## Background
A survey contractor runs ships that search for wrecks and map cable routes. It needs a towed side-scan sonar with a sub-bottom profiler for depths to 2,000 m. A lost ship day costs more than most repairs, so its crews must be able to service it at sea. The contractor and its partners will take 25 a year.

## Goals
- Tow at 3 to 5 knots, down to 2,000 m.
- Image the seabed to 400 m on each side and, at the same time, in finer detail to 120 m.
- Show layers 5 m down in sand or 60 m down in clay.
- Hang within 10° of level in air and 5° in water. Crews must be able to shift the balance on deck when they add sensors.
- Let two people take out the electronics within an hour, on deck, with hand tools.
- Cost under €60,000 to build.

## Constraints
- The body fits existing deck cradles: at most 1.6 m long, 0.85 m wide and 0.95 m high, without tow gear and loose leads.
- Mass in air is at most 175 kg.
- The ship's coaxial tow cable is up to 6,000 m long. Its core and shield bring 375 V DC, floating, for at most 250 W, and carry the data too. Its plug has six sockets, and its thimble takes a half-inch anchor shackle.
- The tow point sees a 7.1 kN snatch at launch.
- A small sensor may trail astern, pulling up to 2.26 kN and drawing 27 V at 1 A.
- It works in seawater near 0 °C and lies on decks in tropical sun.
- The maker has a general workshop for metal, plastics and electronics. Its suppliers cast, forge, mould, extrude, laminate, print and coat.

The designer's answer:

## What the sea and the ship ask

At 2,000 m the pressure is 1,025 × 9.81 × 2,000 = 20 MPa; I design dry housings for 1.5 times that, 30 MPa. At 5 knots (2.57 m/s) the flow presses with only ½ × 1,025 × 2.57² = 3.4 kPa. So the outer skin can be light, provided it isn't asked to hold pressure or the tow load.

Seawater absorbs roughly 35 dB/km at 100 kHz and 100 dB/km at 400 kHz. Out to 400 m and back, that is 28 dB against 80 dB. The wide search therefore needs about 100 kHz, and the fine image to 120 m can use 400 kHz. Each side gets a stave for each. The profiler sweeps 2 to 16 kHz.

## A wet body round small dry parts

| Choice | Taken | Rejected, and why |
|---|---|---|
| Hull | flooded, with one dry bottle | a sealed 412 mm aluminium hull needs a 39 mm wall to match the bottle's stress at 30 MPa: 123 kg per metre |
| Backbone | one flat plate, which is also the tailplane | a welded tube frame needs a fixture and separate tailplanes |
| Layout | bottle above the listening gear | end to end, bottle, projector and baffle take 640 + 244 + 526 = 1,410 mm and leave 190 mm for both tapered ends |
| Tow point | bridle astride the body | a central mast would land on the bottle, which fills the centreline over the balance |
| Bottle | aluminium 6061-T6 | the same tube weighs 47 kg in stainless against 16 kg; titanium works against the cost aim |
| Shells | formed polycarbonate sheet | laminate takes hours of hand work for each shell |

The wing plate is 12 mm thick and 740 mm wide at the tail. The bottle lies in a window in it. The projector passes through a hole further forward, and the baffle with two hydrophones hangs below.

## Towing without pitching the body

The bridle swings freely on two shoulder bolts, so the cable's angle doesn't twist the body. Its fork puts each bolt in double shear: 3,550 / (2 × 78 mm²) = 23 MPa. The hoop is 30 mm stainless rod. A beam estimate puts 175 MPa in 23 mm rod at 7.1 kN, against about 290 MPa for cold-drawn rod near its welds, but it leaves out the local peak under the eye. With that peak, 23 mm rod would yield below the snatch.

Twenty holes in each bracket move the hinge over 503 mm. With the hinge in an end hole, 90% of one side's pull hangs on one M8 screw. The upright's middle is 17.5 mm outboard of that screw and the foot's toe 10 mm inboard, so the screw feels 3.2 × 27.5 / 10 = 8.8 kN, or 240 MPa. A4-70 screws yield at 450 MPa but A4-50 ones at 210 MPa, so they must be ordered as A4-70; the model doesn't name the class yet. The 5 mm foot bends too: its stress still has to be worked out, and the brackets share the bridle's proof test.

Stainless ballast and trim weights sit low and forward, with foam floats in the bow. Together they bring the balance near the hinge both in air and in water. Stainless also leaves the compass alone.

## Keeping 20 MPa out, or letting it in

The bottle is 190 mm across with an 18 mm wall. The plain wall sees 2 × 30 × 95² / (95² − 77²) = 175 MPa at 30 MPa, against a yield near 275 MPa. At the ends the seal bores and screw holes leave less metal, but there the cap's spigot backs the wall once it has moved 0.05 mm. Each cap has two O-rings.

An air-backed profiler piston of 146 mm would take π × 73² × 20 = 335 kN. I fill the projector with oil behind a rubber boot instead, so the pressure balances. Six ceramic rings drive a light aluminium head against a heavy stainless tail.

## Hearing the seabed

The side-scan staves are 12 mm and 4 mm wide. Their fans are 2 × asin(0.443 × 15 / 12) = 67° high at 100 kHz and, worked the same way, 49° at 400 kHz. They look 20° down and lie in poured polyurethane, on a 1 mm rubber bed that lets the housing grow on a hot deck.

Above the hydrophones, a 5 mm steel plate, 20 mm of dry card sealed in rubber and a 3 mm steel face damp the echo from the surface.

## Clamping a wall of uncertain thickness

An 8 mm sheet stays near 8 mm on the crown and thins to 4 mm in the flange. The tool fixes only the inner face, so every sleeve seat is cut 3.5 mm from there. Sixty headed steel sleeves carry the squeeze of the flange, bracket, fin rail and array screws past the plastic, metal on metal. The screws into the feet have no sleeves: they clamp the belly's sheet itself and must be tightened lightly.

## Pieces at 25 a year

| Pieces | Material | Process |
|---|---|---|
| Shells | polycarbonate | vacuum formed, routed, drilled |
| Wing plate | aluminium 6061 | laser cut, edges routed, tapped |
| Rails, nut plates, baffle plates | stainless 316 | laser cut; rails also bent |
| Bottle tube | aluminium 6061 | sawn, bored, honed, anodised |
| Caps, projector can and lid | aluminium 6061 | turned, drilled, anodised |
| Bridle | stainless 316 | bent rod, milled cheeks, turned bosses, TIG welded |
| Brackets, ballast, trim weights, pillars | stainless 316 | sawn, drilled as needed |
| Sleeves; pivot bushes | stainless 316; phosphor bronze | turned |
| Fin; saddles and aft frame | PVC; HDPE | routed |
| Array fairings | PA12 | printed |
| Floats | pressure-rated foam | routed in steps |
| Projector boot | neoprene | moulded |

The shells and the boot need forming tools of their own. I buy the ceramics, computer, modem, compass, converter, transformer, wet connectors, shackle and anodes.

## Leads that are hard to cross

Seven wet leads plug into the bottle's aft cap. The tow lead has a larger shell, and the other kinds differ in their number of contacts. The two array leads are alike, as are the two hydrophone leads, so each of these and its socket carry a red band to port or a green one to starboard. The ship's plug has sockets, so the vehicle's inlet has pins; the 27 V outlet has sockets in a smaller shell, so the two can't be mated. Inside, the converter sits on the aft cap, which the sea cools. Leads run in two looms along the chassis. A crossed lead could make low-voltage parts live, so the filter board's two 375 V sockets have a 7.62 mm pitch, which no other plug on the boards fits: two poles for the tow lead, three for the converter's. The other sockets on the boards aren't keyed, so they and their plugs are numbered. Numbers can't stop a 48 V plug from entering a 5 V socket, so the supply sockets need keys before release. The bands, numbers and pole counts aren't in the model yet.

## Building and opening it

Feet, ballast and arrays go onto the lower shell. The plate follows with the baffle hung below it, then the projector, the upper float and the bottle. The upper shell closes the body, and brackets and bridle go on last.

To reach the electronics, a crew cuts two cable ties and removes eight bracket screws and five flange bolts. The tow connector is 22 mm across and passes inward through the 24 mm grommet. Four nuts and seven plugs then free the bottle, and three cap screws free the chassis in it. Taking the brackets off each time is the price of running the tow load straight into the plate.

## Check against the brief

| Target | Verdict |
|---|---|
| 1.6 × 0.85 × 0.95 m | met: 1.45 × 0.74 × 0.84 m |
| 175 kg | to be weighed: specified at 161 kg, the sum of the pieces; the oil, about 2 kg, and the added weight on the tail come on top |
| 2,000 m | to be tested: the tube's plain wall holds on paper; the 5 mm deep dowel seat in it and the caps are still to be calculated, and bottle and caps need a pressure test |
| 3 to 5 knots | to be tested for steadiness; whether it sinks to 2,000 m at 5 knots on 6,000 m of cable depends on the cable's weight and diameter, which the buyer must give |
| 400 m and 120 m together | to be tested |
| 5 m sand, 60 m clay | to be tested: the baffle's estimated loss falls from 26 dB at 20 m to 9 dB at 2,000 m |
| Level within 10° and 5° | to be tested: estimated 9° nose-up in air, 3° nose-down in water; the M16 stern eye and its block lift the nose by about 1° of that |
| Balance shifted on deck | missed for fine trim: the hinge moves over 503 mm, but one 25.4 mm step turns a body that balances 78 mm below it by 18°, and the 46 mm gap between the two middle holes by 31°, so staying within 5° also takes added weight. The wing plate's tail has four 9 mm holes outside the shells to bolt it to, but its size still has to be worked out for air and water. The model doesn't have this weight, and the release waits for it |
| 7.1 kN snatch | to be tested: with the local peak under the eye, first yield of 23 mm rod is estimated at 4.7 kN if the rod yields at 230 MPa, and so at 4.7 × 290 / 230 = 5.9 kN if it keeps 290 MPa. Both lie below the snatch. The hoop's 30 mm rod lifts the lower figure to at least 4.7 × (30 / 23)² = 8.0 kN, for almost 5 kg more with its crossbar and longer bosses. Proof-load bridle and brackets before use |
| 2.26 kN astern | strength met on paper, level not shown: the pull comes 47° off the eye bolt's shank, where an M10 one takes about 170 kg, or 1.7 kN. The M16 one is rated at 700 kg along its shank and still at 350 kg, or 3.4 kN, square to it. Of the two M8 screws in its 32 mm block, the forward one feels 2.26 × 75 × 42 / (17² + 42²) = 3.5 kN, or 96 MPa, against 210 MPa for even A4-50. But the eye lies 119 mm below the hinge and 800 mm behind it, so a full pull tips the nose down towards atan(119 / 800) = 8°, past 5°. Unless the tailplane is shown to hold it, the eye must move up |
| 27 V, 1 A astern | to be tested: it has its own supply rail and outlet, but the power board's circuit is still to be drawn |
| 375 V, 250 W, data on the same cable | to be tested: steady rails take 27 + 5 + 12 = 44 W and leave about 200 W for pings and losses |
| Ship's plug and shackle | shackle met: a 17 mm eye for the 16 mm shackle pin; plug not shown: the vehicle's inlet has six pins for its six sockets, but the buyer must give the pin pattern and locking thread |
| Cold sea, hot deck | to be tested: between the end bolts the shells outgrow the wing plate by (0.065 − 0.023) × 1.26 = 0.053 mm per °C, which uses up the sleeves' 1 mm of play in 19 °C. The stress beyond that and the life of the seven anodes need sums first |
| Electronics out in an hour | to be tested |
| €60,000 | not costed; the aluminium bottle, formed shells, laser-cut plates and printed fairings serve it, but pieces, bought parts and labour must be priced before release |

design.py (build123d, millimetres) builds the pieces and their assembly, and ends with product, the parts list, where each made piece names the folder of its shop programs. Its other words: bodies: what moves as one, the first standing still; joins: how the copies of a body hold; joints: a tree, each at 0 in the pose drawn; holds_by: the pair that keeps a setting, or hand, or load; flexible: thin and springy; stops: copies that meet at the end of a range; cables: drawn only; order: each copy with the way it comes from, and how far; show: about six seconds of the product at work; slack: loose by nature, but captive; in_place: wound, tied or threaded where it sits; yearly: how many are made in a year; spec: the ratings, loads, sizes and flows of such a product. Part 1 of 3:

FILE: design.py
"""Towed side-scan sonar and sub-bottom profiler for 2,000 m. x runs from the stern to the nose, y to port."""

import functools
import math

from build123d import *


LENGTH, SPAN, HEIGHT = 1450, 740, 840
LOW = (Align.CENTER, Align.CENTER, Align.MIN)
HIGH = (Align.CENTER, Align.CENTER, Align.MAX)
CLEAR = {3: 3.2, 5: 5.5, 6: 6.6, 8: 9, 10: 11, 16: 17.5}
WASHER = {4: (4.3, 9, 0.8), 5: (5.3, 10, 1), 6: (6.4, 12, 1.6), 8: (8.4, 16, 1.6), 10: (10.5, 20, 2), 16: (17, 30, 3)}
SPRING_WASHER = {4: (4.1, 7.6, 0.9), 8: (8.1, 14.8, 2)}
SERRATED_WASHER = {5: (5.3, 10, 0.6), 8: (8.4, 15, 0.8)}
SIDES = (-1, 1)  # starboard, port
EDGE_BREAK = 0.3  # on the cut edges of tow brackets, fin tabs and array housings that a hand meets

# Shells. An end is (x where it leaves the parallel body, its way along x, its arcs as (radius, degrees)); a last arc closes it.
# SHELL_T is the mean wall: formed from SHEET, a shell stays near 8 on its crown and thins to 4 in its flange. So every fit is taken from the inner face,
# which the tool gives, and each seat is cut to SEAT_T from that face.
SHEET, SHELL_T, SEAT_T, SHELL_FILLET = 8, 6, 3.5, 6
HULL_R, AXIS_RISE = 206, 3
TAIL = (598, -1, ((1740, 8), (535, 36)))
NOSE = (1088, 1, ((455, 20), (280, 40)))
CHIN = (1085, 1, ((285, 25), (550, 22)))
FLANGE_R = 245
FLANGE_TAIL = (521, -1, ((1195, 10), (500, 38)))
FLANGE_NOSE = (1100, 1, ((405, 20), (370, 40)))
FLANGE_BOLTS = [(170, -158), (170, 158), (1235, -204), (1235, 204), (1429, 0)]
FOOT_L, FOOT_W, FOOT_H = 210, 38, 50
FOOT_HOLES, FOOT_THREAD = (-85, -20, 85), 36
FORE_FOOT, AFT_FOOT = (1035, 92), (445, 40)
BELLY_FILLET = 20
BILGE_XS, BILGE_W, BILGE_R, BILGE_STEP, BILGE_H = (790, 1150), 292, 50, 2, 60  # the forward bilges are filled out square, in line with the arrays' lands
PROJECTOR_WINDOW_D = 136
LISTENING_WINDOW = (735, 280, 150, 30)  # x, length, width, corner radius
DRAINS, DRAIN_D = (310, 400, 490), 25
GROMMET_X, GROMMET_ANGLE, GROMMET_HOLE, GROMMET_BORE, GROMMET_D = 377, 26, 32, 24, 42
VENT_D, VENT_SLOPE = 10, 12  # it lets the air out of the bow, where the crown falls by so many degrees
STERN_EYE_X, OPTION_X, OPTION_HOLE = 64, 112, 25
STERN_HOLE, STERN_PAD_D, STERN_SEAT = 35, 34, 11
# Headed steel sleeves take the squeeze of the screws that hold flanges, fin and arrays. Each is (bore, shank, its length, head, the rise of the cone under it, length in all).
BEDDING, PAD, PAD_SQUEEZE, SLEEVE_PLAY = 0.2, (8, 13, 2), 0.3, 1  # silicone under a crush sleeve's head, a rubber washer on the others
SEAT_SLOPE, PAD_FITTED = 0.6, PAD[2] - PAD_SQUEEZE  # the seats in the walls are left by a drill's point of 118 degrees
CRUSH_SLEEVE = (CLEAR[10], 17, SEAT_T + BEDDING, 23, 0, SHELL_T)
WALL_SLEEVE = (CLEAR[5], PAD[0], PAD_FITTED + SEAT_T - SEAT_SLOPE * SLEEVE_PLAY / 2, PAD[1], SEAT_SLOPE * (PAD[1] - PAD[0]) / 2)
PAD_INSET = SHELL_T + PAD_FITTED
RAIL_SLEEVE, ARRAY_SLEEVE = (*WALL_SLEEVE, PAD_INSET), (*WALL_SLEEVE, SHEET + PAD_FITTED)  # the arrays stand 2 off the mean wall

# What carries the feet and the stern eye up to the wing plate
FRAME_X, FRAME_T, FRAME_SILL, FRAME_SILL_H, FRAME_CORNER_R = AFT_FOOT[0] + FOOT_HOLES[0], 30, 72, 24, 8
FRAME_LEG_Y, FRAME_LEG_W, FRAME_LEG_H, FRAME_THREAD = 152, 36, 40, 30
BLOCK_T, BLOCK_SEAT_L, BLOCK_END_X, BLOCK_SCREW_XS, BLOCK_THREAD = 32, 36, 120, (75, 100), 19

# Wing plate
PLATE_T, PLATE_Z, PLATE_EDGE, PLATE_PROUD = 12, 222, 4, 2
PLATE_TOP = PLATE_Z + PLATE_T
FLANGE_TOP, FLANGE_UNDER, FLOOR_Z = PLATE_TOP + SHELL_T, PLATE_Z - SHELL_T, FOOT_H + SHELL_T
WING_TIP_R, WING_TIP_X, WING_EDGE_R, WING_SWEEP, WING_ROOT_R = 100, 130, 700, 26, 300
BOTTLE_WINDOW = (597, 814, 212, 25)  # x, length, width, corner radius
PROJECTOR_HOLE = 200
FLOOD_HOLES, FLOOD_D = [(x, s * 152) for x in (410, 590, 690, 950) for s in SIDES], 50
TAIL_HOLES = [(x, s * 260) for x in (50, 110) for s in SIDES]  # outside the shells, for added trim weight

# Fin and its rails
FIN_T, FIN_CORNER_R = 12, 35
FIN_GAP = SHEET - SHELL_T + 0.6  # it clears a crown that has not thinned at all
FIN_HEEL_X, FIN_TOE_X, FIN_TOE_H = 130, 617, 20
FIN_TIP_AFT, FIN_TIP_FORE = (20, 802), (238, 843)
TAB_XS, TAB_W, TAB_BOLT_RISE, TAB_R = (172, 326, 484), 26, 29, 6
TAB_WINDOW = (30, 25, 3)
FIN_SCREW_XS, FIN_SCREW_Y = (118, 202, 277, 365, 440, 543, 618), 24
RAIL_T, RAIL_BEND_R, RAIL_TOP, RAIL_BOTTOM = 5, 5, 23, 39  # edges below the crown
LUG_W, LUG_L = 16, 19

# Tow brackets and bridle
BRACKET_X, BRACKET_L, BRACKET_H, BRACKET_W, BRACKET_T, BRACKET_Y = 819, 604, 40, 30, 5, 243
TOW_PITCH, TOW_HOLE_D, TOW_HOLE_Z, TOW_GAP = 25.4, 10, 26, 46
TOW_HOLES = sorted(s * (TOW_GAP / 2 + k * TOW_PITCH) for k in range(10) for s in SIDES)
BRACKET_SCREWS, BRACKET_SCREW_IN = (-270, -90, 90, 270), 20
BAR_NUT_T = 10
PIVOT = (BRACKET_X + TOW_HOLES[10], 0, FLANGE_TOP + TOW_HOLE_Z)
LEAN, LEAN_RANGE = 43, (-44.6, 55.9)
ROD_D, BOSS_D, BOSS_L = 30, 32, 33
# The bridle swings freely on two shoulder bolts. Each nut is tightened on its shoulder, which is 0.2 longer than the fork with its bushes
PIVOT_SHOULDER_D, PIVOT_SHOULDER_L, PIVOT_THREAD_L = 9.97, 50, 13
PIVOT_HOLE, FORK_GAP = 12, 2
BUSH_BORE, BUSH_PRESS, BUSH_L, BUSH_FLANGE_D, BUSH_FLANGE_T = 10.1, 0.06, 5, 16, 1.8
LEG_Y, LEG_L, LEG_END = BRACKET_Y + FORK_GAP + BOSS_L / 2, 356, 5
CROSSBAR_AT, COPE = 340, 10
CHEEK_W, CHEEK_T, CHEEK_L, CHEEK_BRIDGE, CHEEK_SEAT = 26, 6, 78, 18, 3.5
CHEEK_Y = BRACKET_Y - BRACKET_T - FORK_GAP - CHEEK_T
TIE_HOLES, TIE_W, TIE_T, TIE_HEAD = (TOW_HOLES[4], TOW_HOLES[8]), 4.8, 1.3, (7.9, 8, 5.6)
EYE_AT, EYE_T, EYE_R, EYE_HOLE, EYE_FLANK = 668, 10, 22, 17, 36
SHACKLE_ROD, SHACKLE_PIN, SHACKLE_EYE, SHACKLE_JAW, SHACKLE_BOW, SHACKLE_REACH = 12.7, 16, 30, 20.6, 33.3, 62  # 1/2 inch anchor shackle
SHACKLE_EYE_T = 13.5
SHACKLE_OUT = SHACKLE_JAW / 2 + SHACKLE_EYE_T
SHACKLE_SWING = round(90 - EYE_FLANK + math.degrees(math.acos((EYE_R + SHACKLE_ROD / 2) / SHACKLE_REACH)) - 0.4, 1)

# Side-scan arrays
ARRAY_X, ARRAY_TILT, ARRAY_SEAT = 785, 20, 198
ARRAY_L, ARRAY_W, ARRAY_H, ARRAY_EDGE = 560, 88, 33, 4
ARRAY_SCREWS = [(x, s * 34) for x in (-205, 0, 205) for s in SIDES]
ARRAY_CBORE_D, ARRAY_CBORE = 11, 8.5
POCKET_L, POCKET_W, POCKET_R = 536, 50, 8
BACKING, BED_T, STAVE_T, WINDOW_T = (502, 36, 8), 1, 12, 4
LOW_STAVE, HIGH_STAVE = (500, 12, -10), (250, 4, 12)  # length, width, y; their fans are 67 and 49 degrees high
ARRAY_LEAD_X, ARRAY_LEAD_D, LEAD_GROMMET_HOLE = -257, 10, 25
FAIRING_L, FAIRING_TIP, FAIRING_R = 75, 12, 36
FAIRING_SCREWS, FAIRING_SEAT = [(28, -18), (28, 18)], 9
NUT_PLATE = (650, 80, 5, 30)  # length, width, thickness, corner radius

# Electronics bottle
BOTTLE_X, BOTTLE_Z, BOTTLE_L, BOTTLE_D, BOTTLE_WALL = 380, 288, 600, 190, 18
SEAL_BORE, SEAL_BORE_L, LEAD_IN, RAMP_ANGLE = 157, 30, 1.3, 15
CAP_T, CAP_SPIGOT_L, CAP_PLAY, CAP_PCD, CAP_THREAD = 20, 26, 0.1, 175, 28
CAP_SCREW_ANGLES = (90, 200, 340)  # uneven, so that the compass goes back one way only
CORD, GLAND, GROOVE_W, CAP_GROOVES = 4, 3.2, 5.4, (9, 17)
CAP_RING, LID_RING = 148, 150  # the O-rings' free bores; each is drawn as it sits, stretched 2% on its groove
# A wet connector's shell: its thread in the wall and the pitch, the tap drill, its hexagon, and its sleeve's thread and the pitch.
MICRO_SHELL, TOW_SHELL = (11.11, 1.27, 9.85, 19, 15.88, 1.41), (15.88, 1.41, 14.5, 25, 22.23, 1.81)  # 7/16-20 and 5/8-18 UNF
PORTS = {"tow": (-48, 24), "option": (48, 24), "starboard": (-50, -32), "port": (50, -32), "projector": (0, -32), "ear 1": (-25, -58), "ear 2": (25, -58)}
PORT_THREAD, SOCKET_L, SOCKET_HEX, SOCKET_SHANK, PLUG_L, LOCK_L, LOCK_WALL = 15, 28, 8, 12.5, 38, 14, 3
INLINE_D, OPTION_D, INLINE_L, INLINE_GRIP = 22, 19, 57, 34
INLINE_PINS, INLINE_PIN, INLINE_PCD, INLINE_CUP = 6, (2, 12), 9, (17, 15)  # diameters and lengths
WET_D, DRY_D, WIRE_D, BEND = 7, 2.5, 1, 3.7  # the last is a bend's radius, in diameters
CLIP_T, CLIP_W, CLIP_LEGS, CLIP_SCREW, CLIP_END = 1.2, 10, 2.6, 11.5, 16.5
CLIP_RISE, TOW_RUN_Y, OPTION_RUN_Y, ARRAY_RUN_Y = WET_D / 2 + CLIP_T, -138, 48, 90
ANODE_D, ANODE_T, FORE_ANODE_Z, AFT_ANODE_Z, PURGE_Z = 50, 10, -25, 45, 45
PLATE_ANODES = [(760, side * 152) for side in SIDES]
ANODE_THREAD, PURGE_THREAD, TRAY_THREAD = 12, 12, 14
EARTH_SPOT, EARTH_THREAD, EARTH_TUBE, EARTH_REACH, EARTH_PALM = (48, 48), 10, 4.2, 14, 1.6
SADDLE_XS, SADDLE_T, SADDLE_EAR, SADDLE_BELLY = (500, 860), 30, (148, -24), (101, -112)
STUD_Y, STRAP_T, STRAP_BEND_R, STRAP_DRAW, LINER_T, LINER_SQUEEZE = 118, 4, 4, 3, 3, 0.3
DOWEL_D, DOWEL_L, DOWEL_PROUD, DOWEL_PRESS, DOWEL_PLAY, DOWEL_POINT = 6, 16, 3, 0.1, 0.2, 1.8

# Chassis and boards
TRAY_X = BOTTLE_X + CAP_SPIGOT_L
TRAY_L, TRAY_W, TRAY_T, TRAY_FLANGE, TRAY_BEND_R = 530, 112, 3, 24, 3
TRAY_SCREWS = [(y, -15.5) for y in (-42, 0, 42)]
GUIDE_D, GUIDE_T, GUIDE_CHAMFER = 152, 12, 1.5
STANDOFF_L, STANDOFF_D, BOARD_T, BOARD_INSET, SOCKET_RISE, SOCKET_DEPTH = 12, 4.2, 1.6, 5, 4, 7
COMPUTER_STANDOFF_L, BUS_PINS = 20, 10.5  # PC/104 asks for 15.24 under the board
BOARD_SIZES = {"Switch board": (90, 100), "Receiver board": (50, 100), "Interface board": (100, 100), "Computer": (90.17, 95.89), "Modem": (70, 100), "Compass": (36, 40),
               "Filter board": (66, 100), "Power board": (110, 100), "Profiler amplifier": (86, 100), "Scan amplifier": (96, 48)}
# Each board: its name, x and y on the tray, above (1) or below (-1) it, and its turn.
BOARDS = [("Switch board", 85, 0, 1, 0), ("Receiver board", 160, 0, 1, 0), ("Interface board", 240, 0, 1, 0), ("Computer", 340, 0, 1, 0), ("Modem", 425, 0, 1, 0), ("Compass", 490, 0, 1, 0),
          ("Filter board", 64, 0, -1, 0), ("Power board", 163, 0, -1, 0), ("Profiler amplifier", 274, 0, -1, 0),
          ("Scan amplifier", 369, -26, -1, 0), ("Scan amplifier", 468, -26, -1, 0), ("Scan amplifier", 369, 26, -1, 180), ("Scan amplifier", 468, 26, -1, 180)]
# Each socket: x on its board, and the edge (y = -1 or 1) that it faces.
SOCKETS = {
    "Filter board": {"tow": (-12, 1), "modem": (12, 1), "converter": (0, -1)},
    "Power board": {"supply": (-37, -1), "profiler": (-20, -1), "amplifier 3": (-3, -1), "amplifier 4": (14, -1), "option": (31, -1),
                    "interface": (-36, 1), "amplifier 1": (-18, 1), "amplifier 2": (-1, 1), "computer": (16, 1), "modem": (33, 1)},
    "Scan amplifier": {"supply": (-30, 1), "control": (-12, 1), "out": (30, 1)},
    "Profiler amplifier": {"supply": (-22, -1), "out": (22, -1), "control": (-10, 1)},
    "Switch board": {"starboard": (-24, -1), "amplifier 1": (0, -1), "amplifier 2": (20, -1), "port": (-26, 1), "amplifier 3": (-11, 1), "amplifier 4": (2, 1), "interface": (21, 1)},
    "Receiver board": {"ear 1": (-7, -1), "ear 2": (7, -1), "interface": (0, 1)},
    "Interface board": {"supply": (-32, -1), "amplifier 1": (-17, -1), "amplifier 2": (-1, -1), "profiler": (15, -1), "compass": (32, -1),
                        "switch": (-29, 1), "receiver": (-6, 1), "amplifier 3": (11, 1), "amplifier 4": (23, 1), "computer": (35, 1)},
    "Computer": {"supply": (-28, -1), "interface": (-20, 1), "modem": (20, 1)},
    "Modem": {"line": (-14, -1), "supply": (14, -1), "computer": (0, 1)},
    "Compass": {"interface": (0, -1)}}
COMPUTER_HOLES = [(5.08, 5.08), (85.09, 5.08), (8.89, 90.81), (82.55, 90.81)]  # PC/104, from its corner
CONVERTER_Z, CONVERTER, CONVERTER_EAR, CONVERTER_THREAD = 35, (61, 57.9, 12.7), 3, 8  # it lies on heat paste on the connector cap, which the sea cools
CONVERTER_SCREWS = [(a * 25.4, b * 24.13) for a in SIDES for b in SIDES]  # half-brick

# Profiler projector: a bolted piston in a can that is filled with castor oil under vacuum, by a fill plug and a bleed plug in its lid
PROJECTOR_X, BOOT_Z, BOOT_FLOOR, BOOT_WALL, BOOT_H = 1140, 70, 6, 4, 128
# The boot's wall spans a waist of the can that holds 146 cm3 of oil. It sinks in 1 mm for the 42 cm3 that depth and cold take, and the piston stays where it is.
WAIST, WAIST_D, WAIST_RAMP, WAIST_HOLE_D, WAIST_HOLE_Z = (28, 104), 172, 10, 4, 90
BAND_W, BAND_ZS = 12, (11, 107)
POST_L, POST_D, POST_WALL, POST_PCD = 65, 16, 3.5, 224
CAN_Z, LID_Z = BOOT_Z + BOOT_FLOOR, PLATE_TOP + POST_L
CAN_L, CAN_D, CAN_BORE, CAN_NECK, CAN_PCD, CAN_THREAD = LID_Z - CAN_Z, 180, 160, 150, 170, 17
HEAD_D, HEAD_RIM, HEAD_H, HEAD_NECK, HEAD_THREAD = 146, 14, 52, 80, 35
RING_D, RING_BORE, RING_T, RINGS = 76, 30, 12, 6
FOIL_T, FOIL_TAB = 0.5, (50, 8)
STACK_Z, STACK_H = CAN_Z + HEAD_H, RINGS * RING_T + (RINGS + 1) * FOIL_T
TAIL_Z, TAIL_D, TAIL_H, TAIL_STEP_D, MOUNT_T, TAIL_WIRE_R = STACK_Z + STACK_H, 146, 70, 120, 10, 46
LID_D, LID_T, LID_RECESS, LID_GROOVE, LID_PORT_R = 244, 20, 136, 10, 40
LID_PLUGS, LID_ANODE = [(LID_PORT_R, 0), (0, -LID_PORT_R)], (0, 45)
MOUNT_SQUEEZE, MOUNT_NOTCH = 1.5, (30, 8)
LID_SPIGOT_L = LID_Z - TAIL_Z - TAIL_H + MOUNT_SQUEEZE
TRANSFORMER_X, TRANSFORMER, TRANSFORMER_EARS = 1310, (70, 96, 62), 60

# Baffle and oil-filled hydrophones, whose ceramics are capped and hold air
BAFFLE_X, BAFFLE_L, BAFFLE_W, BAFFLE_T = 660, 520, 280, 5  # the fill screws stay 10 clear of the ballast
BAFFLE_TOP = PLATE_Z - POST_L
BAFFLE_POSTS = [(x, s * 125) for x in (-210, 155) for s in SIDES]
HANGER_W, HANGER_H, HANGER_T, HANGER_SCREWS = 140, 76, 12, (-40, 40)
# Under the baffle plate lies a dry core of pressed paper, sealed in rubber, and under that a steel face. The core is soft to sound at any depth, so the two plates are parted:
# over 2 to 16 kHz, sound from above loses 26 dB at 20 m, 20 dB at 100 m and 9 dB at 2,000 m. The face lies close over the hydrophones, and cuts no notch in mid-chirp.
SANDWICH, SANDWICH_R, SKIN_T, RIM_W, LAYER_T, LAYERS, FACE_T = (BAFFLE_L - 2 * HANGER_T - 2, 220), 16, 2, 12, 10, 2, 3
FACE_DROP = 2 * SKIN_T + LAYERS * LAYER_T + FACE_T
TONGUE_W, TONGUE_WINDOW = 48, (50, 10)  # the face rests in the hangers, free to rise the 3.4 that the core sinks at full depth
EAR_Y, EAR_DROP, EAR_D, EAR_WALL = 45, 50, 40, 3
EAR_COLLAR, EAR_SPIGOT, EAR_PIN_D, EAR_CHAMBER_D, EAR_CHAMBER = 8, 15, 24, 20, 10
HANGER_HOLE, CUSHION_D, CUSHION_LIP, CUSHION_SQUEEZE = 30, 38, 3, 0.4
EAR_L = BAFFLE_L - 2 * (HANGER_T + CUSHION_LIP - CUSHION_SQUEEZE + EAR_COLLAR)
CORE_W, CORE_T, CORE_PLAY = 33, 4, 0.2
CORE_L = EAR_L - 2 * EAR_SPIGOT - CORE_PLAY
ELEMENT_D, ELEMENT_L, ELEMENT_EDGE, ELEMENT_PITCH, ELEMENTS = 26, 40, 2, 75, 6
ELEMENT_XS = [(k - (ELEMENTS - 1) / 2) * ELEMENT_PITCH for k in range(ELEMENTS)]
PENETRATOR_L, PENETRATOR_SHANK = 14, 16

# Trim: ballast on the fore feet, weights in the chin, and two floats in the bow bring the balance under the hinge both in air and in water
BALLAST_X, BALLAST = 988, (100, 216, 40)
BALLAST_TOP = FLOOR_Z + 2 * BALLAST[2]
TRIM_X, TRIM, TRIM_MITRE, TRIM_HOLES = 1275, (70, 170, 40), 30, [(-15, side * 55) for side in SIDES]
# A float: where it begins, its greatest radius and height, and its screws.
UPPER_FLOAT = (1026, 197, 190, [(1190, side * 145) for side in SIDES])
LOWER_FLOAT = (1044, 181, 150, [(1160, side * 135) for side in SIDES])
# Their wells round the projector, as (diameter, height), and their other hollows, as (from x, to x, from y, to y, height).
UPPER_WELLS, LOWER_WELLS = [(252, 98), (146, 102)], [(200, LOWER_FLOAT[2]), (240, 4)]
UPPER_HOLLOWS = [(1000, 1275, 0, 116, 42), (1245, 1350, -75, 75, 16), (1265, 1350, -53, 53, 66), (1000, 1305, -15, 15, UPPER_FLOAT[2])]  # the last also lets the air up to the vent
LOWER_HOLLOWS = [(1200, 1290, -68, 68, 101), (1000, 1100, -50, 50, LOWER_FLOAT[2])]
FLOAT_GAP, FLOAT_STEP, FLOAT_CORNER_R, FLOAT_SEAT, FLOAT_NOTCH_W = 3, 10, 10, 68, 24


def sin(degrees):
    return math.sin(math.radians(degrees))


def cos(degrees):
    return math.cos(math.radians(degrees))


def circle_of(diameter, count, start=0):
    return [(diameter / 2 * cos(start + 360 * k / count), diameter / 2 * sin(start + 360 * k / count)) for k in range(count)]


def arcs_of(end, half):
    """The arcs of one end, from the parallel body to the tip: centre, radius, and the slopes at which each starts and stops."""
    (x, way, given), r, slope, arcs = end, half, 0, []
    for radius, sweep in (*given, (None, None)):
        if radius is None:
            radius, sweep = r / cos(slope), 90 - slope
        centre = (x - way * radius * sin(slope), r - radius * cos(slope))
        arcs.append((centre, radius, way * slope, way * (slope + sweep)))
        slope += sweep
        x, r = centre[0] + way * radius * sin(slope), centre[1] + radius * cos(slope)
    return arcs


def tail_at(x, inset=0):
    """Radius and slope of the hull's after body at x."""
    for (cx, cr), radius, _, stop in arcs_of(TAIL, HULL_R):
        if cx + (radius - inset) * sin(stop) <= x <= TAIL[0]:
            slope = math.degrees(math.asin((x - cx) / (radius - inset)))
            return cr + (radius - inset) * cos(slope), slope
    return HULL_R - inset, 0


def skin(x, angle, inset=0):
    """A plane on a shell's after body, at an angle up from its flange, with z outward."""
    r, slope = tail_at(x)
    normal = Vector(sin(slope), cos(slope) * cos(angle), cos(slope) * sin(angle))
    return Plane(Vector(x, r * cos(angle), AXIS_RISE + r * sin(angle)) - normal * inset, x_dir=(normal.Z, 0, -normal.X), z_dir=normal)


def crown(x, inset=0):
    return PLATE_TOP + AXIS_RISE + tail_at(x, inset)[0]


def half_outline(tail, nose, half, inset=0):
    with BuildSketch() as sketch:
        with BuildLine():
            tips = []
            for end in (tail, nose):
                for (cx, cr), radius, start, stop in arcs_of(end, half):
                    points = [(cx + (radius - inset) * sin(a), cr + (radius - inset) * cos(a)) for a in (start, (start + stop) / 2, stop)]
                    ThreePointArc(*points)
                tips.append(points[-1])
            Line((tail[0], half - inset), (nose[0], half - inset))
            Line(*tips)
        make_face()
    return sketch.sketch


def flange_outline(inset=0):
    with BuildSketch() as sketch:
        add(half_outline(FLANGE_TAIL, FLANGE_NOSE, FLANGE_R, inset))
        mirror(about=Plane.XZ)
    return sketch.sketch


def under_crown(x0, x1, inset, down_to=PLATE_TOP + AXIS_RISE):
    """What lies between two stations under the crown line, in x and z."""
    with BuildSketch() as sketch:
        with Locations((0, PLATE_TOP + AXIS_RISE)):
            add(half_outline(TAIL, NOSE, HULL_R, inset))
        with Locations((x0, down_to)):
            Rectangle(x1 - x0, LENGTH, align=Align.MIN, mode=Mode.INTERSECT)
    return sketch.sketch


# ---------------------------------------------------------------- shells


def array_seat(side, inset=0):
    """The flat land of a side array on the lower shell, which is drawn belly up."""
    normal = Vector(0, -side * cos(ARRAY_TILT), sin(ARRAY_TILT))
    return Plane(Vector(ARRAY_X, 0, AXIS_RISE) + normal * (ARRAY_SEAT - inset), x_dir=(1, 0, 0), z_dir=normal)


def bilge(inset):
    grow = BILGE_H * sin(ARRAY_TILT) / cos(ARRAY_TILT) - inset / cos(ARRAY_TILT)
    with BuildPart() as part:
        with BuildSketch(Plane.XY.offset(PLATE_Z - FOOT_H - BILGE_STEP - BILGE_H)):
            with Locations((sum(BILGE_XS) / 2, 0)):
                RectangleRounded(BILGE_XS[1] - BILGE_XS[0] + 2 * grow, BILGE_W + 2 * grow, BILGE_R + grow)
        extrude(amount=BILGE_H - inset, taper=ARRAY_TILT)
        fillet(part.faces().sort_by(Axis.Z)[-1].edges(), BELLY_FILLET - inset)
    return part.part


@functools.cache
def shell_form(lower, inset, margin=60, base=20):
    """A shell's outer (inset 0) or inner face, as a solid on a base plate. z = 0 lies on the wing plate."""
    deck = SHELL_T - inset
    with BuildPart() as form:
        with BuildSketch(Plane((0, 0, AXIS_RISE), x_dir=(1, 0, 0), z_dir=(0, 1, 0))):
            add(half_outline(TAIL, CHIN if lower else NOSE, HULL_R, inset))
        revolve(axis=Axis((0, 0, AXIS_RISE), (1, 0, 0)))
        split(bisect_by=Plane.XY.offset(-base / 2))
        if lower:
            split(bisect_by=Plane.XY.offset(PLATE_Z - FOOT_H - inset), keep=Keep.BOTTOM)
            fillet(form.faces().filter_by(Plane.XY).sort_by(Axis.Z)[-1].edges(), BELLY_FILLET - inset)
            add(bilge(inset))
        with Locations((LENGTH / 2, 0, deck)):
            Box(LENGTH + 2 * margin, 2 * (FLANGE_R + margin), base, align=HIGH)
        top = form.faces().filter_by(Plane.XY).filter_by_position(Axis.Z, deck - 0.1, deck + 0.1)[0]
        fillet(top.inner_wires()[0].edges(), SHELL_FILLET + inset)
        if lower:
            with BuildPart(mode=Mode.SUBTRACT):
                for side in SIDES:
                    with Locations(array_seat(side, inset)):
                        Box(LENGTH, 2 * math.sqrt((HULL_R - inset) ** 2 - (ARRAY_SEAT - inset) ** 2) + 2, 20, align=LOW)
    return form.part


def bracket_screw_spots():
    return [(BRACKET_X + x, side * (BRACKET_Y - BRACKET_SCREW_IN)) for side in SIDES for x in BRACKET_SCREWS]


def flange_spots():
    return FLANGE_BOLTS + bracket_screw_spots()


def foot_screw_spots():
    return [(x + along, side * y) for x, y in (FORE_FOOT, AFT_FOOT) for side in SIDES for along in FOOT_HOLES]


def fairing_screw_spots():
    return [(end * (ARRAY_L / 2 + x), y) for end in SIDES for x, y in FAIRING_SCREWS]


def fin_screw_seat(x, side, inset=0):
    return skin(x, math.degrees(math.acos(side * FIN_SCREW_Y / tail_at(x)[0])), inset)


def vent_seat():
    (x, r), radius, *_ = arcs_of(NOSE, HULL_R)[0]
    normal = Vector(sin(VENT_SLOPE), 0, cos(VENT_SLOPE))
    return Plane(Vector(x, 0, AXIS_RISE + r) + normal * radius, z_dir=normal)


def land_at(side, point):
    return array_seat(side).shift_origin(array_seat(side).from_local_coords(point))


def sleeve_seats(lower):
    """The plane on the outer face at each array sleeve or rail sleeve."""
    if lower:
        return [land_at(side, point) for side in SIDES for point in ARRAY_SCREWS + fairing_screw_spots()]
    return [fin_screw_seat(x, side) for side in SIDES for x in FIN_SCREW_XS]


def wall_holes(lower):
    """The other holes that are drilled square to a shell's wall: the plane at each, and its diameter."""
    if lower:
        return [*((land_at(side, (ARRAY_LEAD_X, 0)), GROMMET_HOLE) for side in SIDES), (skin(STERN_EYE_X, 90), STERN_HOLE), (skin(OPTION_X, 90), OPTION_HOLE)]
    return [(skin(GROMMET_X, 180 - GROMMET_ANGLE), GROMMET_HOLE), (vent_seat(), VENT_D)]


FLANGE_HOLE, FLANGE_SEAT_D = CRUSH_SLEEVE[1] + SLEEVE_PLAY, CRUSH_SLEEVE[3] + SLEEVE_PLAY
WALL_HOLE, WALL_SEAT_D = PAD[0] + SLEEVE_PLAY, PAD[1] + SLEEVE_PLAY
WALL_SEAT_RISE = SEAT_SLOPE * (WALL_SEAT_D - WALL_HOLE) / 2


@functools.cache
def shell(lower):
    with BuildPart() as part:
        add(shell_form(lower, 0))
        extrude(flange_outline(), amount=2 * HULL_R, both=True, mode=Mode.INTERSECT)
        add(shell_form(lower, SHELL_T), mode=Mode.SUBTRACT)
        with Locations(*((x, y, SHEET) for x, y in flange_spots())):
            CounterBoreHole(FLANGE_HOLE / 2, FLANGE_SEAT_D / 2, SHEET - SEAT_T, 2 * SHEET)
        with BuildPart(mode=Mode.SUBTRACT):
            with Locations(*(plane.offset(SEAT_T - SHELL_T) for plane in sleeve_seats(lower))):
                Cylinder(WALL_HOLE / 2, SHELL_T, align=HIGH)
                Cone(WALL_HOLE / 2, WALL_SEAT_D / 2, WALL_SEAT_RISE, align=LOW)
                with Locations((0, 0, WALL_SEAT_RISE)):
                    Cylinder(WALL_SEAT_D / 2, SHELL_T, align=LOW)
            for plane, d in wall_holes(lower):
                with Locations(plane):
                    Cylinder(d / 2, 3 * SHELL_T)
    return part.part


def tab_windows():
    with BuildSketch() as sketch:
        with Locations(*((x, 0) for x in TAB_XS)):
            RectangleRounded(*TAB_WINDOW)
    return sketch.sketch


def make_upper_shell():
    with BuildPart() as part:
        add(shell(False))
        extrude(tab_windows(), amount=2 * HULL_R, mode=Mode.SUBTRACT)
    return part.part


def belly_openings():
    with BuildSketch() as sketch:
        with Locations((PROJECTOR_X, 0)):
            Circle(PROJECTOR_WINDOW_D / 2)
        with Locations((LISTENING_WINDOW[0], 0)):
            RectangleRounded(*LISTENING_WINDOW[1:])
        with Locations(*((x, 0) for x in DRAINS)):
            Circle(DRAIN_D / 2)
    return sketch.sketch


def make_lower_shell():
    with BuildPart() as part:
        add(shell(True))
        with BuildSketch():
            add(belly_openings())
            with Locations(*foot_screw_spots()):
                Circle(CLEAR[8] / 2)
        extrude(amount=2 * HULL_R, mode=Mode.SUBTRACT)
    return part.part


def sleeve_flank(shank_d, shank_l, head_d, rise, length):
    """A sleeve's outside, as (radius, z), from the chamfered end of its shank."""
    return [(shank_d / 2 - 0.3, 0), (shank_d / 2, 0.3), (shank_d / 2, shank_l), (head_d / 2, shank_l + rise), (head_d / 2, length)]


def headed_sleeve(bore, *sizes):
    with BuildPart() as part:
        revolve(turned([(bore / 2, 0), *sleeve_flank(*sizes), (bore / 2, sizes[-1])]), Axis.Z)
    return part.part


def make_crush_sleeve():
    """It stands on the wing plate and takes a bolt's squeeze, so that the joint is metal on metal; its head holds the flange down."""
    return headed_sleeve(*CRUSH_SLEEVE)


def make_rail_sleeve():
    """It stands on a rail's lug. The shell lies between its head and the rubber pad, and feels only the pad's 2 MPa, however tight the screw."""
    return headed_sleeve(*RAIL_SLEEVE)


def make_array_sleeve():
    """It stands on a nut plate and holds the shell as a rail sleeve does. Its taller head bears the array or a fairing, clear of the thickest wall."""
    return headed_sleeve(*ARRAY_SLEEVE)


def make_stern_pad():
    """It passes through the shell, and seats the stern eye on the stern block."""
    return ring(CLEAR[16], STERN_PAD_D, STERN_SEAT)


def stern_seat():
    """The middle of the stern block's seat, and the way into it, in x and in height over the wing plate's underside."""
    plane = skin(STERN_EYE_X, 90, STERN_SEAT)
    return Vector(plane.origin.X, -plane.origin.Z), Vector(-plane.z_dir.X, plane.z_dir.Z)


def block_outline():
    seat, inward = stern_seat()
    heel, toe = (seat + Vector(inward.Y, -inward.X) * side * BLOCK_SEAT_L / 2 for side in SIDES)
    with BuildSketch() as sketch:
        Polygon(heel, toe, toe + inward * (BLOCK_END_X - toe.X) / inward.X, (BLOCK_END_X, 0), (heel.X, 0), align=None)
    return sketch.sketch


def make_stern_block():
    seat, inward = stern_seat()
    with BuildPart() as part:
        extrude(block_outline(), amount=BLOCK_T, dir=(0, 0, 1))
        with Locations(Plane(seat + (0, 0, BLOCK_T / 2), z_dir=-inward)):
            Hole(8, BLOCK_THREAD)
        with Locations(*(Plane.ZX.shift_origin((x, 0, BLOCK_T / 2)) for x in BLOCK_SCREW_XS)):
            Hole(4, BLOCK_THREAD)
    return part.part


FRAME_H = PLATE_Z - FLOOR_Z


def frame_outline():
    """About the middle of its sill's underside."""
    outer, inner = FRAME_LEG_Y + FRAME_LEG_W / 2, FRAME_LEG_Y - FRAME_LEG_W / 2
    knee = FRAME_H - FRAME_LEG_H
    half = [(FRAME_SILL, 0), (outer, knee), (outer, FRAME_H), (inner, FRAME_H), (inner, knee), (FRAME_SILL - FRAME_LEG_W / 2, FRAME_SILL_H)]
    with BuildSketch() as sketch:
        Polygon(*half, *((-y, z) for y, z in reversed(half)), align=None)
        fillet([v for v in sketch.vertices() if 0 < v.Y < FRAME_H], FRAME_CORNER_R)
    return sketch.sketch


def make_aft_frame():
    """It stands on the aft feet, and bears the wing plate on either side of the bottle."""
    with BuildPart() as part:
        extrude(frame_outline(), amount=FRAME_T, dir=(0, 0, 1))
        with Locations(*(Plane.ZX.shift_origin((side * AFT_FOOT[1], 0, FRAME_T / 2)) for side in SIDES)):
            Hole(CLEAR[8] / 2)
        with Locations(*(Plane((side * FRAME_LEG_Y, FRAME_H, FRAME_T / 2), z_dir=(0, 1, 0)) for side in SIDES)):
            Hole(4, FRAME_THREAD)
    return part.part


PILLAR_L = PLATE_Z - BALLAST_TOP


def make_pillar():
    """It stands on the ballast, over a fore foot."""
    return ring(POST_D - 2 * POST_WALL, POST_D, PILLAR_L)


def make_foot():
    with BuildPart() as part:
        Box(FOOT_L, FOOT_W, FOOT_H, align=HIGH)
        with Locations(*((x, 0) for x in FOOT_HOLES)):
            Hole(4, FOOT_THREAD)
    return part.part


def make_ballast():
    with BuildPart() as part:
        Box(*BALLAST, align=LOW)
        with Locations(*ballast_holes()):
            Hole(CLEAR[8] / 2)
    return part.part


def ballast_holes():
    return [(FORE_FOOT[0] + x - BALLAST_X, side * FORE_FOOT[1]) for side in SIDES for x in FOOT_HOLES[:2]]


def trim_outline():
    """Its ends are mitred to the chin."""
    half_x, taper = TRIM[0] / 2, sin(TRIM_MITRE) / cos(TRIM_MITRE)
    with BuildSketch() as sketch:
        Polygon(*((x, side * (TRIM[1] / 2 - taper * x)) for x, side in ((-half_x, -1), (half_x, -1), (half_x, 1), (-half_x, 1))), align=None)
    return sketch.sketch


def make_trim_weight():
    with BuildPart() as part:
        extrude(trim_outline(), amount=TRIM[2])
        with Locations(*TRIM_HOLES):
            Hole(CLEAR[8] / 2)
    return part.part


def bow_reach(lower, r):
    """How far forward a float may reach, at a distance from the hull's axis."""
    for (cx, cr), radius, _, stop in arcs_of(CHIN if lower else NOSE, HULL_R):
        radius -= SHELL_T + FLOAT_GAP
        if r >= cr + radius * cos(stop):
            return cx + math.sqrt(max(radius ** 2 - (r - cr) ** 2, 0))


def float_step(lower, top):
    """The outline of the step that ends at a height; its upper edge follows the shell."""
    start, radius, *_ = LOWER_FLOAT if lower else UPPER_FLOAT
    rise = top - AXIS_RISE
    half = math.sqrt(radius ** 2 - rise ** 2)
    points = [(bow_reach(lower, math.hypot(y, rise)), y) for y in (half * cos(angle) for angle in range(0, 181, 10))]
    with BuildSketch() as sketch:
        with BuildLine():
            Polyline(points[-1], (start, -half), (start, half), points[0])
            for k in range(0, len(points) - 1, 2):
                ThreePointArc(*points[k:k + 3])
        make_face()
    return sketch.sketch


def well(diameter):
    with BuildSketch() as sketch:
        with Locations((PROJECTOR_X, 0)):
            Circle(diameter / 2)
    return sketch.sketch


def hollow(x0, x1, y0, y1):
    with BuildSketch() as sketch:
        with Locations((x0, y0)):
            RectangleRounded(x1 - x0, y1 - y0, FLOAT_CORNER_R, align=Align.MIN)
    return sketch.sketch


def trim_hollow(nose_only):
    """Round the trim weights and open to the projector's well, or round their forward half alone."""
    taper = sin(TRIM_MITRE) / cos(TRIM_MITRE)
    half = [(TRIM_X + x, TRIM[1] / 2 + 2 * FLOAT_GAP - taper * x) for x in (0 if nose_only else -TRIM[0] / 2, TRIM[0] / 2 + FLOAT_GAP)]
    if not nose_only:
        half.insert(0, (half[0][0] - 3 * FLOAT_CORNER_R, half[0][1]))
    with BuildSketch() as sketch:
        Polygon(*((x, -y) for x, y in half), *reversed(half), align=None)
        fillet(sketch.vertices(), FLOAT_CORNER_R)
    return sketch.sketch


def float_hollows(lower):
    """Each hollow in a float's flat face: its outline and its height."""
    wells, boxes = (LOWER_WELLS, LOWER_HOLLOWS) if lower else (UPPER_WELLS, UPPER_HOLLOWS)
    hollows = [*((well(d), height) for d, height in wells), *((hollow(*box), height) for *box, height in boxes)]
    return [*hollows, (trim_hollow(False), 2 * TRIM[2] + FLOAT_GAP), (trim_hollow(True), LOWER_FLOAT[2])] if lower else hollows


def screw_notches(screws):
    """Each seat lies in a notch that is open to the side."""
    with BuildSketch() as sketch:
        for x, y in screws:
            with Locations((x, y + math.copysign(FLOAT_NOTCH_W, y))):
                SlotCenterToCenter(2 * FLOAT_NOTCH_W, FLOAT_NOTCH_W, rotation=90)
    return sketch.sketch


def bow_float(lower):
    """Cut in steps from a cured block, and screwed to the wing plate; it does not touch the shell."""
    _, _, height, screws = LOWER_FLOAT if lower else UPPER_FLOAT
    with BuildPart() as part:
        for z in range(0, height, FLOAT_STEP):
            extrude(Pos(0, 0, z) * float_step(lower, z + FLOAT_STEP), amount=FLOAT_STEP, dir=(0, 0, 1))
        for outline, depth in float_hollows(lower):
            extrude(outline, amount=depth, dir=(0, 0, 1), mode=Mode.SUBTRACT)
        extrude(Pos(0, 0, FLOAT_SEAT) * screw_notches(screws), amount=height, mode=Mode.SUBTRACT)
        with Locations(*screws):
            Hole(CLEAR[8] / 2)
    return part.part


def make_upper_float():
    return bow_float(False)


def make_lower_float():
    return bow_float(True)


# ---------------------------------------------------------------- wing plate and fin


def wing_outline():
    half = FLANGE_R + PLATE_PROUD
    shoulder = (WING_TIP_X + WING_EDGE_R * sin(WING_SWEEP), SPAN / 2 - WING_EDGE_R * (1 - cos(WING_SWEEP)))
    run = (shoulder[1] - half - WING_ROOT_R * (1 - cos(WING_SWEEP))) / sin(WING_SWEEP)
    with BuildSketch() as sketch:
        with BuildLine():
            stern = Line((0, 0), (0, SPAN / 2 - WING_TIP_R))
            corner = JernArc(stern @ 1, stern % 1, WING_TIP_R, -90)
            tip = Line(corner @ 1, (WING_TIP_X, SPAN / 2))
            edge = JernArc(tip @ 1, tip % 1, WING_EDGE_R, -WING_SWEEP)
            swept = Line(edge @ 1, edge @ 1 + (edge % 1) * run)
            root = JernArc(swept @ 1, swept % 1, WING_ROOT_R, WING_SWEEP)
            Polyline(root @ 1, (FLANGE_NOSE[0], half), (FLANGE_NOSE[0], 0), (0, 0))
        make_face()
        with BuildSketch(mode=Mode.PRIVATE) as bow:
            add(half_outline(FLANGE_TAIL, FLANGE_NOSE, FLANGE_R, -PLATE_PROUD))
            with Locations((FLANGE_NOSE[0], 0)):
                Rectangle(LENGTH, SPAN, align=Align.MIN, mode=Mode.INTERSECT)
        add(bow.sketch)
        mirror(about=Plane.XZ)
    return sketch.sketch


def wing_openings():
    with BuildSketch() as sketch:
        with Locations((BOTTLE_WINDOW[0], 0)):
            RectangleRounded(*BOTTLE_WINDOW[1:])
        with Locations((PROJECTOR_X, 0)):
            Circle(PROJECTOR_HOLE / 2)
        with Locations(*FLOOD_HOLES):
            Circle(FLOOD_D / 2)
    return sketch.sketch


STUD_SPOTS = [(x, side * STUD_Y) for x in SADDLE_XS for side in SIDES]
BAFFLE_SPOTS = [(BAFFLE_X + x, y) for x, y in BAFFLE_POSTS]
PROJECTOR_SPOTS = [(PROJECTOR_X + x, y) for x, y in circle_of(POST_PCD, 4, 45)]
TRANSFORMER_SPOTS = [(TRANSFORMER_X, side * TRANSFORMER_EARS) for side in SIDES]
FRAME_SPOTS = [(FRAME_X, side * FRAME_LEG_Y) for side in SIDES]
PILLAR_SPOTS = [(FORE_FOOT[0] + FOOT_HOLES[1], side * FORE_FOOT[1]) for side in SIDES]
BLOCK_SPOTS = [(x, 0) for x in BLOCK_SCREW_XS]
TRIM_SPOTS = [(TRIM_X + x, y) for x, y in TRIM_HOLES]
WING_HOLES = {10: FLANGE_BOLTS, 8: bracket_screw_spots() + FRAME_SPOTS + PILLAR_SPOTS + BLOCK_SPOTS + TRIM_SPOTS + TAIL_HOLES}
# Each cable clip: x and y of its lead, and the side of the lead on which its screw stands.
TOW_CLIP, OPTION_CLIP = (320, TOW_RUN_Y, -1), (178, OPTION_RUN_Y, 1)
BAFFLE_CLIPS = [(430, 0, 1), (820, 0, 1), *((430, side * ARRAY_RUN_Y, -side) for side in SIDES)]
WING_THREADS = {10: STUD_SPOTS, 8: BAFFLE_SPOTS + PROJECTOR_SPOTS + UPPER_FLOAT[-1] + LOWER_FLOAT[-1], 6: TRANSFORMER_SPOTS + PLATE_ANODES, 4: [(x, y + side * CLIP_SCREW) for x, y, side in (TOW_CLIP, OPTION_CLIP)]}
BAFFLE_THREADS = [(x - BAFFLE_X, y + side * CLIP_SCREW) for x, y, side in BAFFLE_CLIPS]


def make_wing_plate():
    with BuildPart() as part:
        extrude(wing_outline(), amount=PLATE_T, dir=(0, 0, 1))
        fillet([e for face in part.faces().filter_by(Plane.XY) for e in face.edges()], PLATE_EDGE)
        with BuildSketch():
            add(wing_openings())
            for d, spots in (*((CLEAR[size], spots) for size, spots in WING_HOLES.items()), *WING_THREADS.items()):
                with Locations(*spots):
                    Circle(d / 2)
        extrude(amount=PLATE_T, mode=Mode.SUBTRACT)
    return part.part


TAB_BOLTS = [(x, round(crown(x)) + TAB_BOLT_RISE) for x in TAB_XS]


def fin_outline():
    heel, toe = (FIN_HEEL_X, crown(FIN_HEEL_X, 3)), (FIN_TOE_X, crown(FIN_TOE_X) + FIN_TOE_H)
    with BuildSketch() as sketch:
        Polygon(heel, (FIN_TOE_X, heel[1]), toe, FIN_TIP_FORE, FIN_TIP_AFT, align=None)
        fillet(sketch.vertices().sort_by(Axis.Y)[-2:], FIN_CORNER_R)
        add(under_crown(0, LENGTH / 2, -FIN_GAP), mode=Mode.SUBTRACT)
    return sketch.sketch


def make_fin():
    with BuildPart() as part:
        extrude(fin_outline(), amount=FIN_T, dir=(0, 0, 1))
        with Locations(*TAB_BOLTS):
            Hole(CLEAR[6] / 2)
    return part.part


def rail_lugs():
    """For each lug of the port rail, in the rail's x and y: where its bend starts, the way up to the shell, and the bend's angle."""
    lugs = []
    for x in FIN_SCREW_XS:
        seat = fin_screw_seat(x, 1, PAD_INSET)
        up, droop = Vector(seat.z_dir.X, seat.z_dir.Z).normalized(), math.degrees(math.asin(seat.z_dir.Y))
        out = seat.origin.Y - (FIN_T / 2 + RAIL_T + RAIL_BEND_R)
        drop = (RAIL_T + RAIL_BEND_R - out * sin(droop)) / cos(droop)
        lugs.append((Vector(seat.origin.X, PLATE_TOP + seat.origin.Z) - up * drop, up, 90 + droop))
    return lugs


def rail_web():
    lugs = rail_lugs()
    with BuildSketch() as sketch:
        add(under_crown(lugs[0][0].X - LUG_W / 2, lugs[-1][0].X + LUG_W, RAIL_TOP))
        for x, z in TAB_BOLTS:
            with Locations((x, z + TAB_W / 2)):
                RectangleRounded(TAB_W, 3 * TAB_BOLT_RISE + TAB_W, TAB_R, align=(Align.CENTER, Align.MAX))
        add(under_crown(0, LENGTH / 2, RAIL_BOTTOM), mode=Mode.SUBTRACT)
        for root, up, _ in lugs:
            with Locations(Location(root, math.degrees(math.atan2(-up.X, up.Y)))):
                Rectangle(LUG_W, LUG_W, align=(Align.CENTER, Align.MAX))
    return sketch.sketch


def lug_threads():
    """Where each screw meets its lug, and its way in, in the port rail's own axes."""
    seats = [fin_screw_seat(x, 1, PAD_INSET) for x in FIN_SCREW_XS]
    return [(Vector(p.origin.X, PLATE_TOP + p.origin.Z, FIN_T / 2 - p.origin.Y), Vector(-p.z_dir.X, -p.z_dir.Z, p.z_dir.Y)) for p in seats]


@functools.cache
def make_port_rail():
    with BuildPart() as part:
        extrude(rail_web(), amount=RAIL_T, dir=(0, 0, -1))
        with Locations(*TAB_BOLTS):
            Hole(CLEAR[6] / 2)
        for root, up, angle in rail_lugs():
            with BuildSketch(Plane(root, x_dir=up, z_dir=(-up.Y, up.X, 0))):
                with BuildLine():
                    outer = JernArc((0, 0), (1, 0), RAIL_BEND_R + RAIL_T, angle)
                    inner = JernArc((0, RAIL_T), (1, 0), RAIL_BEND_R, angle)
                    Polyline(outer @ 1, outer @ 1 + (outer % 1) * LUG_L, inner @ 1 + (inner % 1) * LUG_L, inner @ 1)
                    Line(outer @ 0, inner @ 0)
                make_face()
            extrude(amount=LUG_W / 2, both=True)
        for at, way in lug_threads():
            with Locations(Plane(at, z_dir=way)):
                Cylinder(2.5, 3 * RAIL_T, mode=Mode.SUBTRACT)
    return part.part


def make_starboard_rail():
    with BuildPart() as part:
        add(mirror(make_port_rail(), about=Plane.XY, mode=Mode.PRIVATE))
    return part.part

# ---------------------------------------------------------------- tow brackets and bridle


def make_tow_bracket():
    with BuildPart() as part:
        with BuildSketch(Plane.YZ):
            Rectangle(BRACKET_W, BRACKET_T, align=Align.MIN)
            Rectangle(BRACKET_T, BRACKET_H, align=Align.MIN)
        extrude(amount=BRACKET_L / 2, both=True)
        with BuildSketch(Plane.XZ):
            with Locations(*((x, TOW_HOLE_Z) for x in TOW_HOLES)):
                Circle(TOW_HOLE_D / 2)
        extrude(amount=-BRACKET_T, mode=Mode.SUBTRACT)
        with Locations(*((x, BRACKET_SCREW_IN) for x in BRACKET_SCREWS)):
            Hole(CLEAR[8] / 2)
    return part.part


def make_bar_nut():
    with BuildPart() as part:
        Box(BRACKET_L, BRACKET_W, BAR_NUT_T, align=(Align.CENTER, Align.MIN, Align.MAX))
        with Locations(*((x, BRACKET_SCREW_IN) for x in BRACKET_SCREWS)):
            Hole(4)
    return part.part


BUSH_D = PIVOT_HOLE + BUSH_PRESS


def make_pivot_bush():
    """Pressed into a boss or a cheek; its flange takes the side thrust."""
    with BuildPart() as part:
        Cylinder(BUSH_D / 2, BUSH_L, align=HIGH)
        chamfer(part.edges().filter_by(GeomType.CIRCLE).sort_by(Axis.Z)[0], 0.3)
        Cylinder(BUSH_FLANGE_D / 2, BUSH_FLANGE_T, align=LOW)
        Hole(BUSH_BORE / 2)
    return part.part


def make_hoop():
    """Cold-drawn rod. Even if it yields at 230 MPa, it bears 8.0 kN with the local peak under the eye. Its ends are coped to the bosses."""
    with BuildPart() as part:
        with BuildLine(Plane.YZ):
            Line((-LEG_Y, LEG_END), (-LEG_Y, LEG_L))
            ThreePointArc((-LEG_Y, LEG_L), (0, LEG_L + LEG_Y), (LEG_Y, LEG_L))
            Line((LEG_Y, LEG_L), (LEG_Y, LEG_END))
        with BuildSketch(Plane.XY.offset(LEG_END)):
            with Locations((0, -LEG_Y)):
                Circle(ROD_D / 2)
        sweep()
        with Locations(Plane.XZ):
            Hole(BOSS_D / 2)
    return part.part


def make_pivot_boss():
    with BuildPart() as part:
        Cylinder(BOSS_D / 2, BOSS_L, align=LOW)
        Hole(PIVOT_HOLE / 2)
    return part.part


CROSSBAR_L = 2 * (LEG_Y - ROD_D / 2 + COPE)


def make_crossbar():
    with BuildPart() as part:
        Cylinder(ROD_D / 2, CROSSBAR_L, rotation=(0, 90, 0))
        with Locations((-LEG_Y, 0), (LEG_Y, 0)):
            Hole(ROD_D / 2)
    return part.part


def eye_outline():
    """About the shackle's pin; its foot follows the hoop."""
    foot = 3 * EYE_R
    with BuildSketch() as sketch:
        apex = EYE_R / sin(EYE_FLANK)
        half = (apex + foot) * sin(EYE_FLANK) / cos(EYE_FLANK)
        Polygon((-half, -foot), (half, -foot), (0, apex), align=None)
        fillet(sketch.vertices().sort_by(Axis.Y)[-1], EYE_R)
        with Locations((0, LEG_L - EYE_AT)):
            Circle(LEG_Y + ROD_D / 2, mode=Mode.SUBTRACT)
    return sketch.sketch


def make_tow_eye():
    with BuildPart() as part:
        extrude(eye_outline(), amount=EYE_T, dir=(0, 0, 1))
        Hole(EYE_HOLE / 2)
    return part.part


CHEEK_H = LEG_Y - ROD_D / 2 + CHEEK_SEAT - CHEEK_Y


def cheek_outline():
    with BuildSketch() as sketch:
        Circle(CHEEK_W / 2)
        Rectangle(CHEEK_L, CHEEK_W, align=(Align.MIN, Align.CENTER))
    return sketch.sketch


def make_cheek():
    """With the leg it forks over the tow bracket."""
    with BuildPart() as part:
        extrude(cheek_outline(), amount=CHEEK_T)
        with Locations((CHEEK_L - CHEEK_BRIDGE / 2, 0)):
            Box(CHEEK_BRIDGE, CHEEK_W, CHEEK_H, align=LOW)
        with Locations((CHEEK_L, 0, LEG_Y - CHEEK_Y)):
            Cylinder(ROD_D / 2, 3 * CHEEK_BRIDGE, rotation=(0, 90, 0), mode=Mode.SUBTRACT)
        Hole(PIVOT_HOLE / 2)
    return part.part


# ---------------------------------------------------------------- side-scan arrays

POCKET_DEPTH = BACKING[2] + BED_T + STAVE_T + WINDOW_T
POCKET_Z, STAVE_Z = ARRAY_H - POCKET_DEPTH, ARRAY_H - WINDOW_T - STAVE_T


def make_array_housing():
    with BuildPart() as part:
        Box(ARRAY_L, ARRAY_W, ARRAY_H, align=LOW)
        fillet(part.edges().filter_by(Axis.X).group_by(Axis.Z)[-1], ARRAY_EDGE)
        with BuildSketch(Plane.XY.offset(ARRAY_H)):
            RectangleRounded(POCKET_L, POCKET_W, POCKET_R)
        extrude(amount=-POCKET_DEPTH, mode=Mode.SUBTRACT)
        with Locations(*((x, y, ARRAY_H) for x, y in ARRAY_SCREWS)):
            CounterBoreHole(CLEAR[5] / 2, ARRAY_CBORE_D / 2, ARRAY_CBORE)
        with Locations((ARRAY_LEAD_X, 0)):
            Hole(ARRAY_LEAD_D / 2)
    return part.part


def make_array_backing():
    """A hard, lossy strip that parts the staves from the housing and bears the depth."""
    with BuildPart() as part:
        Box(*BACKING, align=LOW)
    return part.part


def stave_bed_outline():
    with BuildSketch() as sketch:
        Rectangle(*BACKING[:2])
    return sketch.sketch


def make_stave_bed():
    """Solid neoprene, bonded between backing and staves, lets the housing grow in the heat without pulling the ceramic apart"""
    with BuildPart() as part:
        extrude(stave_bed_outline(), amount=BED_T)
    return part.part


def stave_wires():
    """The corners of each stave's twisted pair, from the lead's end, in the housing's axes."""
    middle = STAVE_Z + STAVE_T / 2
    return [[(ARRAY_LEAD_X, math.copysign(1.5 * WIRE_D, y), STAVE_Z), (ARRAY_LEAD_X, math.copysign(1.5 * WIRE_D, y), middle), (ARRAY_LEAD_X, y, middle), (-length / 2, y, middle)]
            for length, _, y in (LOW_STAVE, HIGH_STAVE)]


def make_array_potting():
    """One pour under vacuum fills the primed pocket: it wets staves, wires and lead, leaves no air, and forms the window."""
    with BuildPart() as part:
        with BuildSketch(Plane.XY.offset(POCKET_Z)):
            RectangleRounded(POCKET_L, POCKET_W, POCKET_R)
        extrude(amount=POCKET_DEPTH)
        with Locations((ARRAY_LEAD_X, 0)):
            Cylinder(ARRAY_LEAD_D / 2, POCKET_Z, align=LOW)
            Cylinder(WET_D / 2, STAVE_Z, align=LOW, mode=Mode.SUBTRACT)
        with Locations((0, 0, POCKET_Z)):
            Box(*BACKING[:2], BACKING[2] + BED_T, align=LOW, mode=Mode.SUBTRACT)
        for length, width, y in (LOW_STAVE, HIGH_STAVE):
            with Locations((0, y, STAVE_Z)):
                Box(length, width, STAVE_T, align=LOW, mode=Mode.SUBTRACT)
        for corners in stave_wires():
            with BuildLine():
                FilletPolyline(*corners, radius=BEND * WIRE_D)
            with BuildSketch(Plane(corners[0])):
                Circle(WIRE_D / 2)
            sweep(mode=Mode.SUBTRACT)
    return part.part


def make_array_fairing():
    with BuildPart() as part:
        with BuildSketch(Plane.XZ):
            with BuildLine():
                back = Polyline((FAIRING_L, FAIRING_TIP), (FAIRING_L, 0), (0, 0), (0, ARRAY_H))
                TangentArc(back @ 1, back @ 0, tangent=(1, 0))
            make_face()
        extrude(amount=ARRAY_W, both=True)
        with BuildSketch() as plan:
            Rectangle(FAIRING_L, ARRAY_W, align=(Align.MIN, Align.CENTER))
            fillet(plan.vertices().group_by(Axis.X)[-1], FAIRING_R)
        extrude(amount=2 * ARRAY_H, mode=Mode.INTERSECT)
        fillet([e for e in part.edges() if e.bounding_box().min.Z > 1 and e.center().X > 1], ARRAY_EDGE)
        with Locations(*((x, y, ARRAY_H) for x, y in FAIRING_SCREWS)):
            CounterBoreHole(CLEAR[5] / 2, ARRAY_CBORE_D / 2, ARRAY_H - FAIRING_SEAT)
    return part.part


def nut_plate_outline():
    with BuildSketch() as sketch:
        RectangleRounded(NUT_PLATE[0], NUT_PLATE[1], NUT_PLATE[3])
        with Locations((ARRAY_LEAD_X, 0)):
            Circle(LEAD_GROMMET_HOLE / 2, mode=Mode.SUBTRACT)
    return sketch.sketch


def make_nut_plate():
    """An anode in its middle guards the array's housing, through the six screws."""
    with BuildPart() as part:
        extrude(nut_plate_outline(), amount=NUT_PLATE[2])
        Hole(3)
        with Locations(*ARRAY_SCREWS, *fairing_screw_spots()):
            Hole(2.5)
    return part.part


# ---------------------------------------------------------------- electronics bottle


def turned(profile):
    """A half section, as (radius, z), to revolve about z."""
    with BuildSketch(Plane.XZ) as sketch:
        with BuildLine():
            Polyline(*profile, close=True)
        make_face()
    return sketch.sketch


def gland_groove(bore, z):
    """An O-ring groove's corners in a spigot, from the upper flank down."""
    rim, root = (bore - CAP_PLAY) / 2, bore / 2 - GLAND
    return [(rim, z + GROOVE_W / 2), (root, z + GROOVE_W / 2), (root, z - GROOVE_W / 2), (rim, z - GROOVE_W / 2)]


def ramp(rise):
    return rise * cos(RAMP_ANGLE) / sin(RAMP_ANGLE)


CAP_SCREWS, JACK_SCREWS = [(CAP_PCD / 2 * cos(angle), CAP_PCD / 2 * sin(angle)) for angle in CAP_SCREW_ANGLES], circle_of(CAP_PCD, 3, 30)
TUBE_BORE = BOTTLE_D - 2 * BOTTLE_WALL
TUBE_MOUTH = [(SEAL_BORE / 2 + LEAD_IN, 0), (SEAL_BORE / 2, ramp(LEAD_IN)), (SEAL_BORE / 2, SEAL_BORE_L), (TUBE_BORE / 2, SEAL_BORE_L + ramp((SEAL_BORE - TUBE_BORE) / 2))]
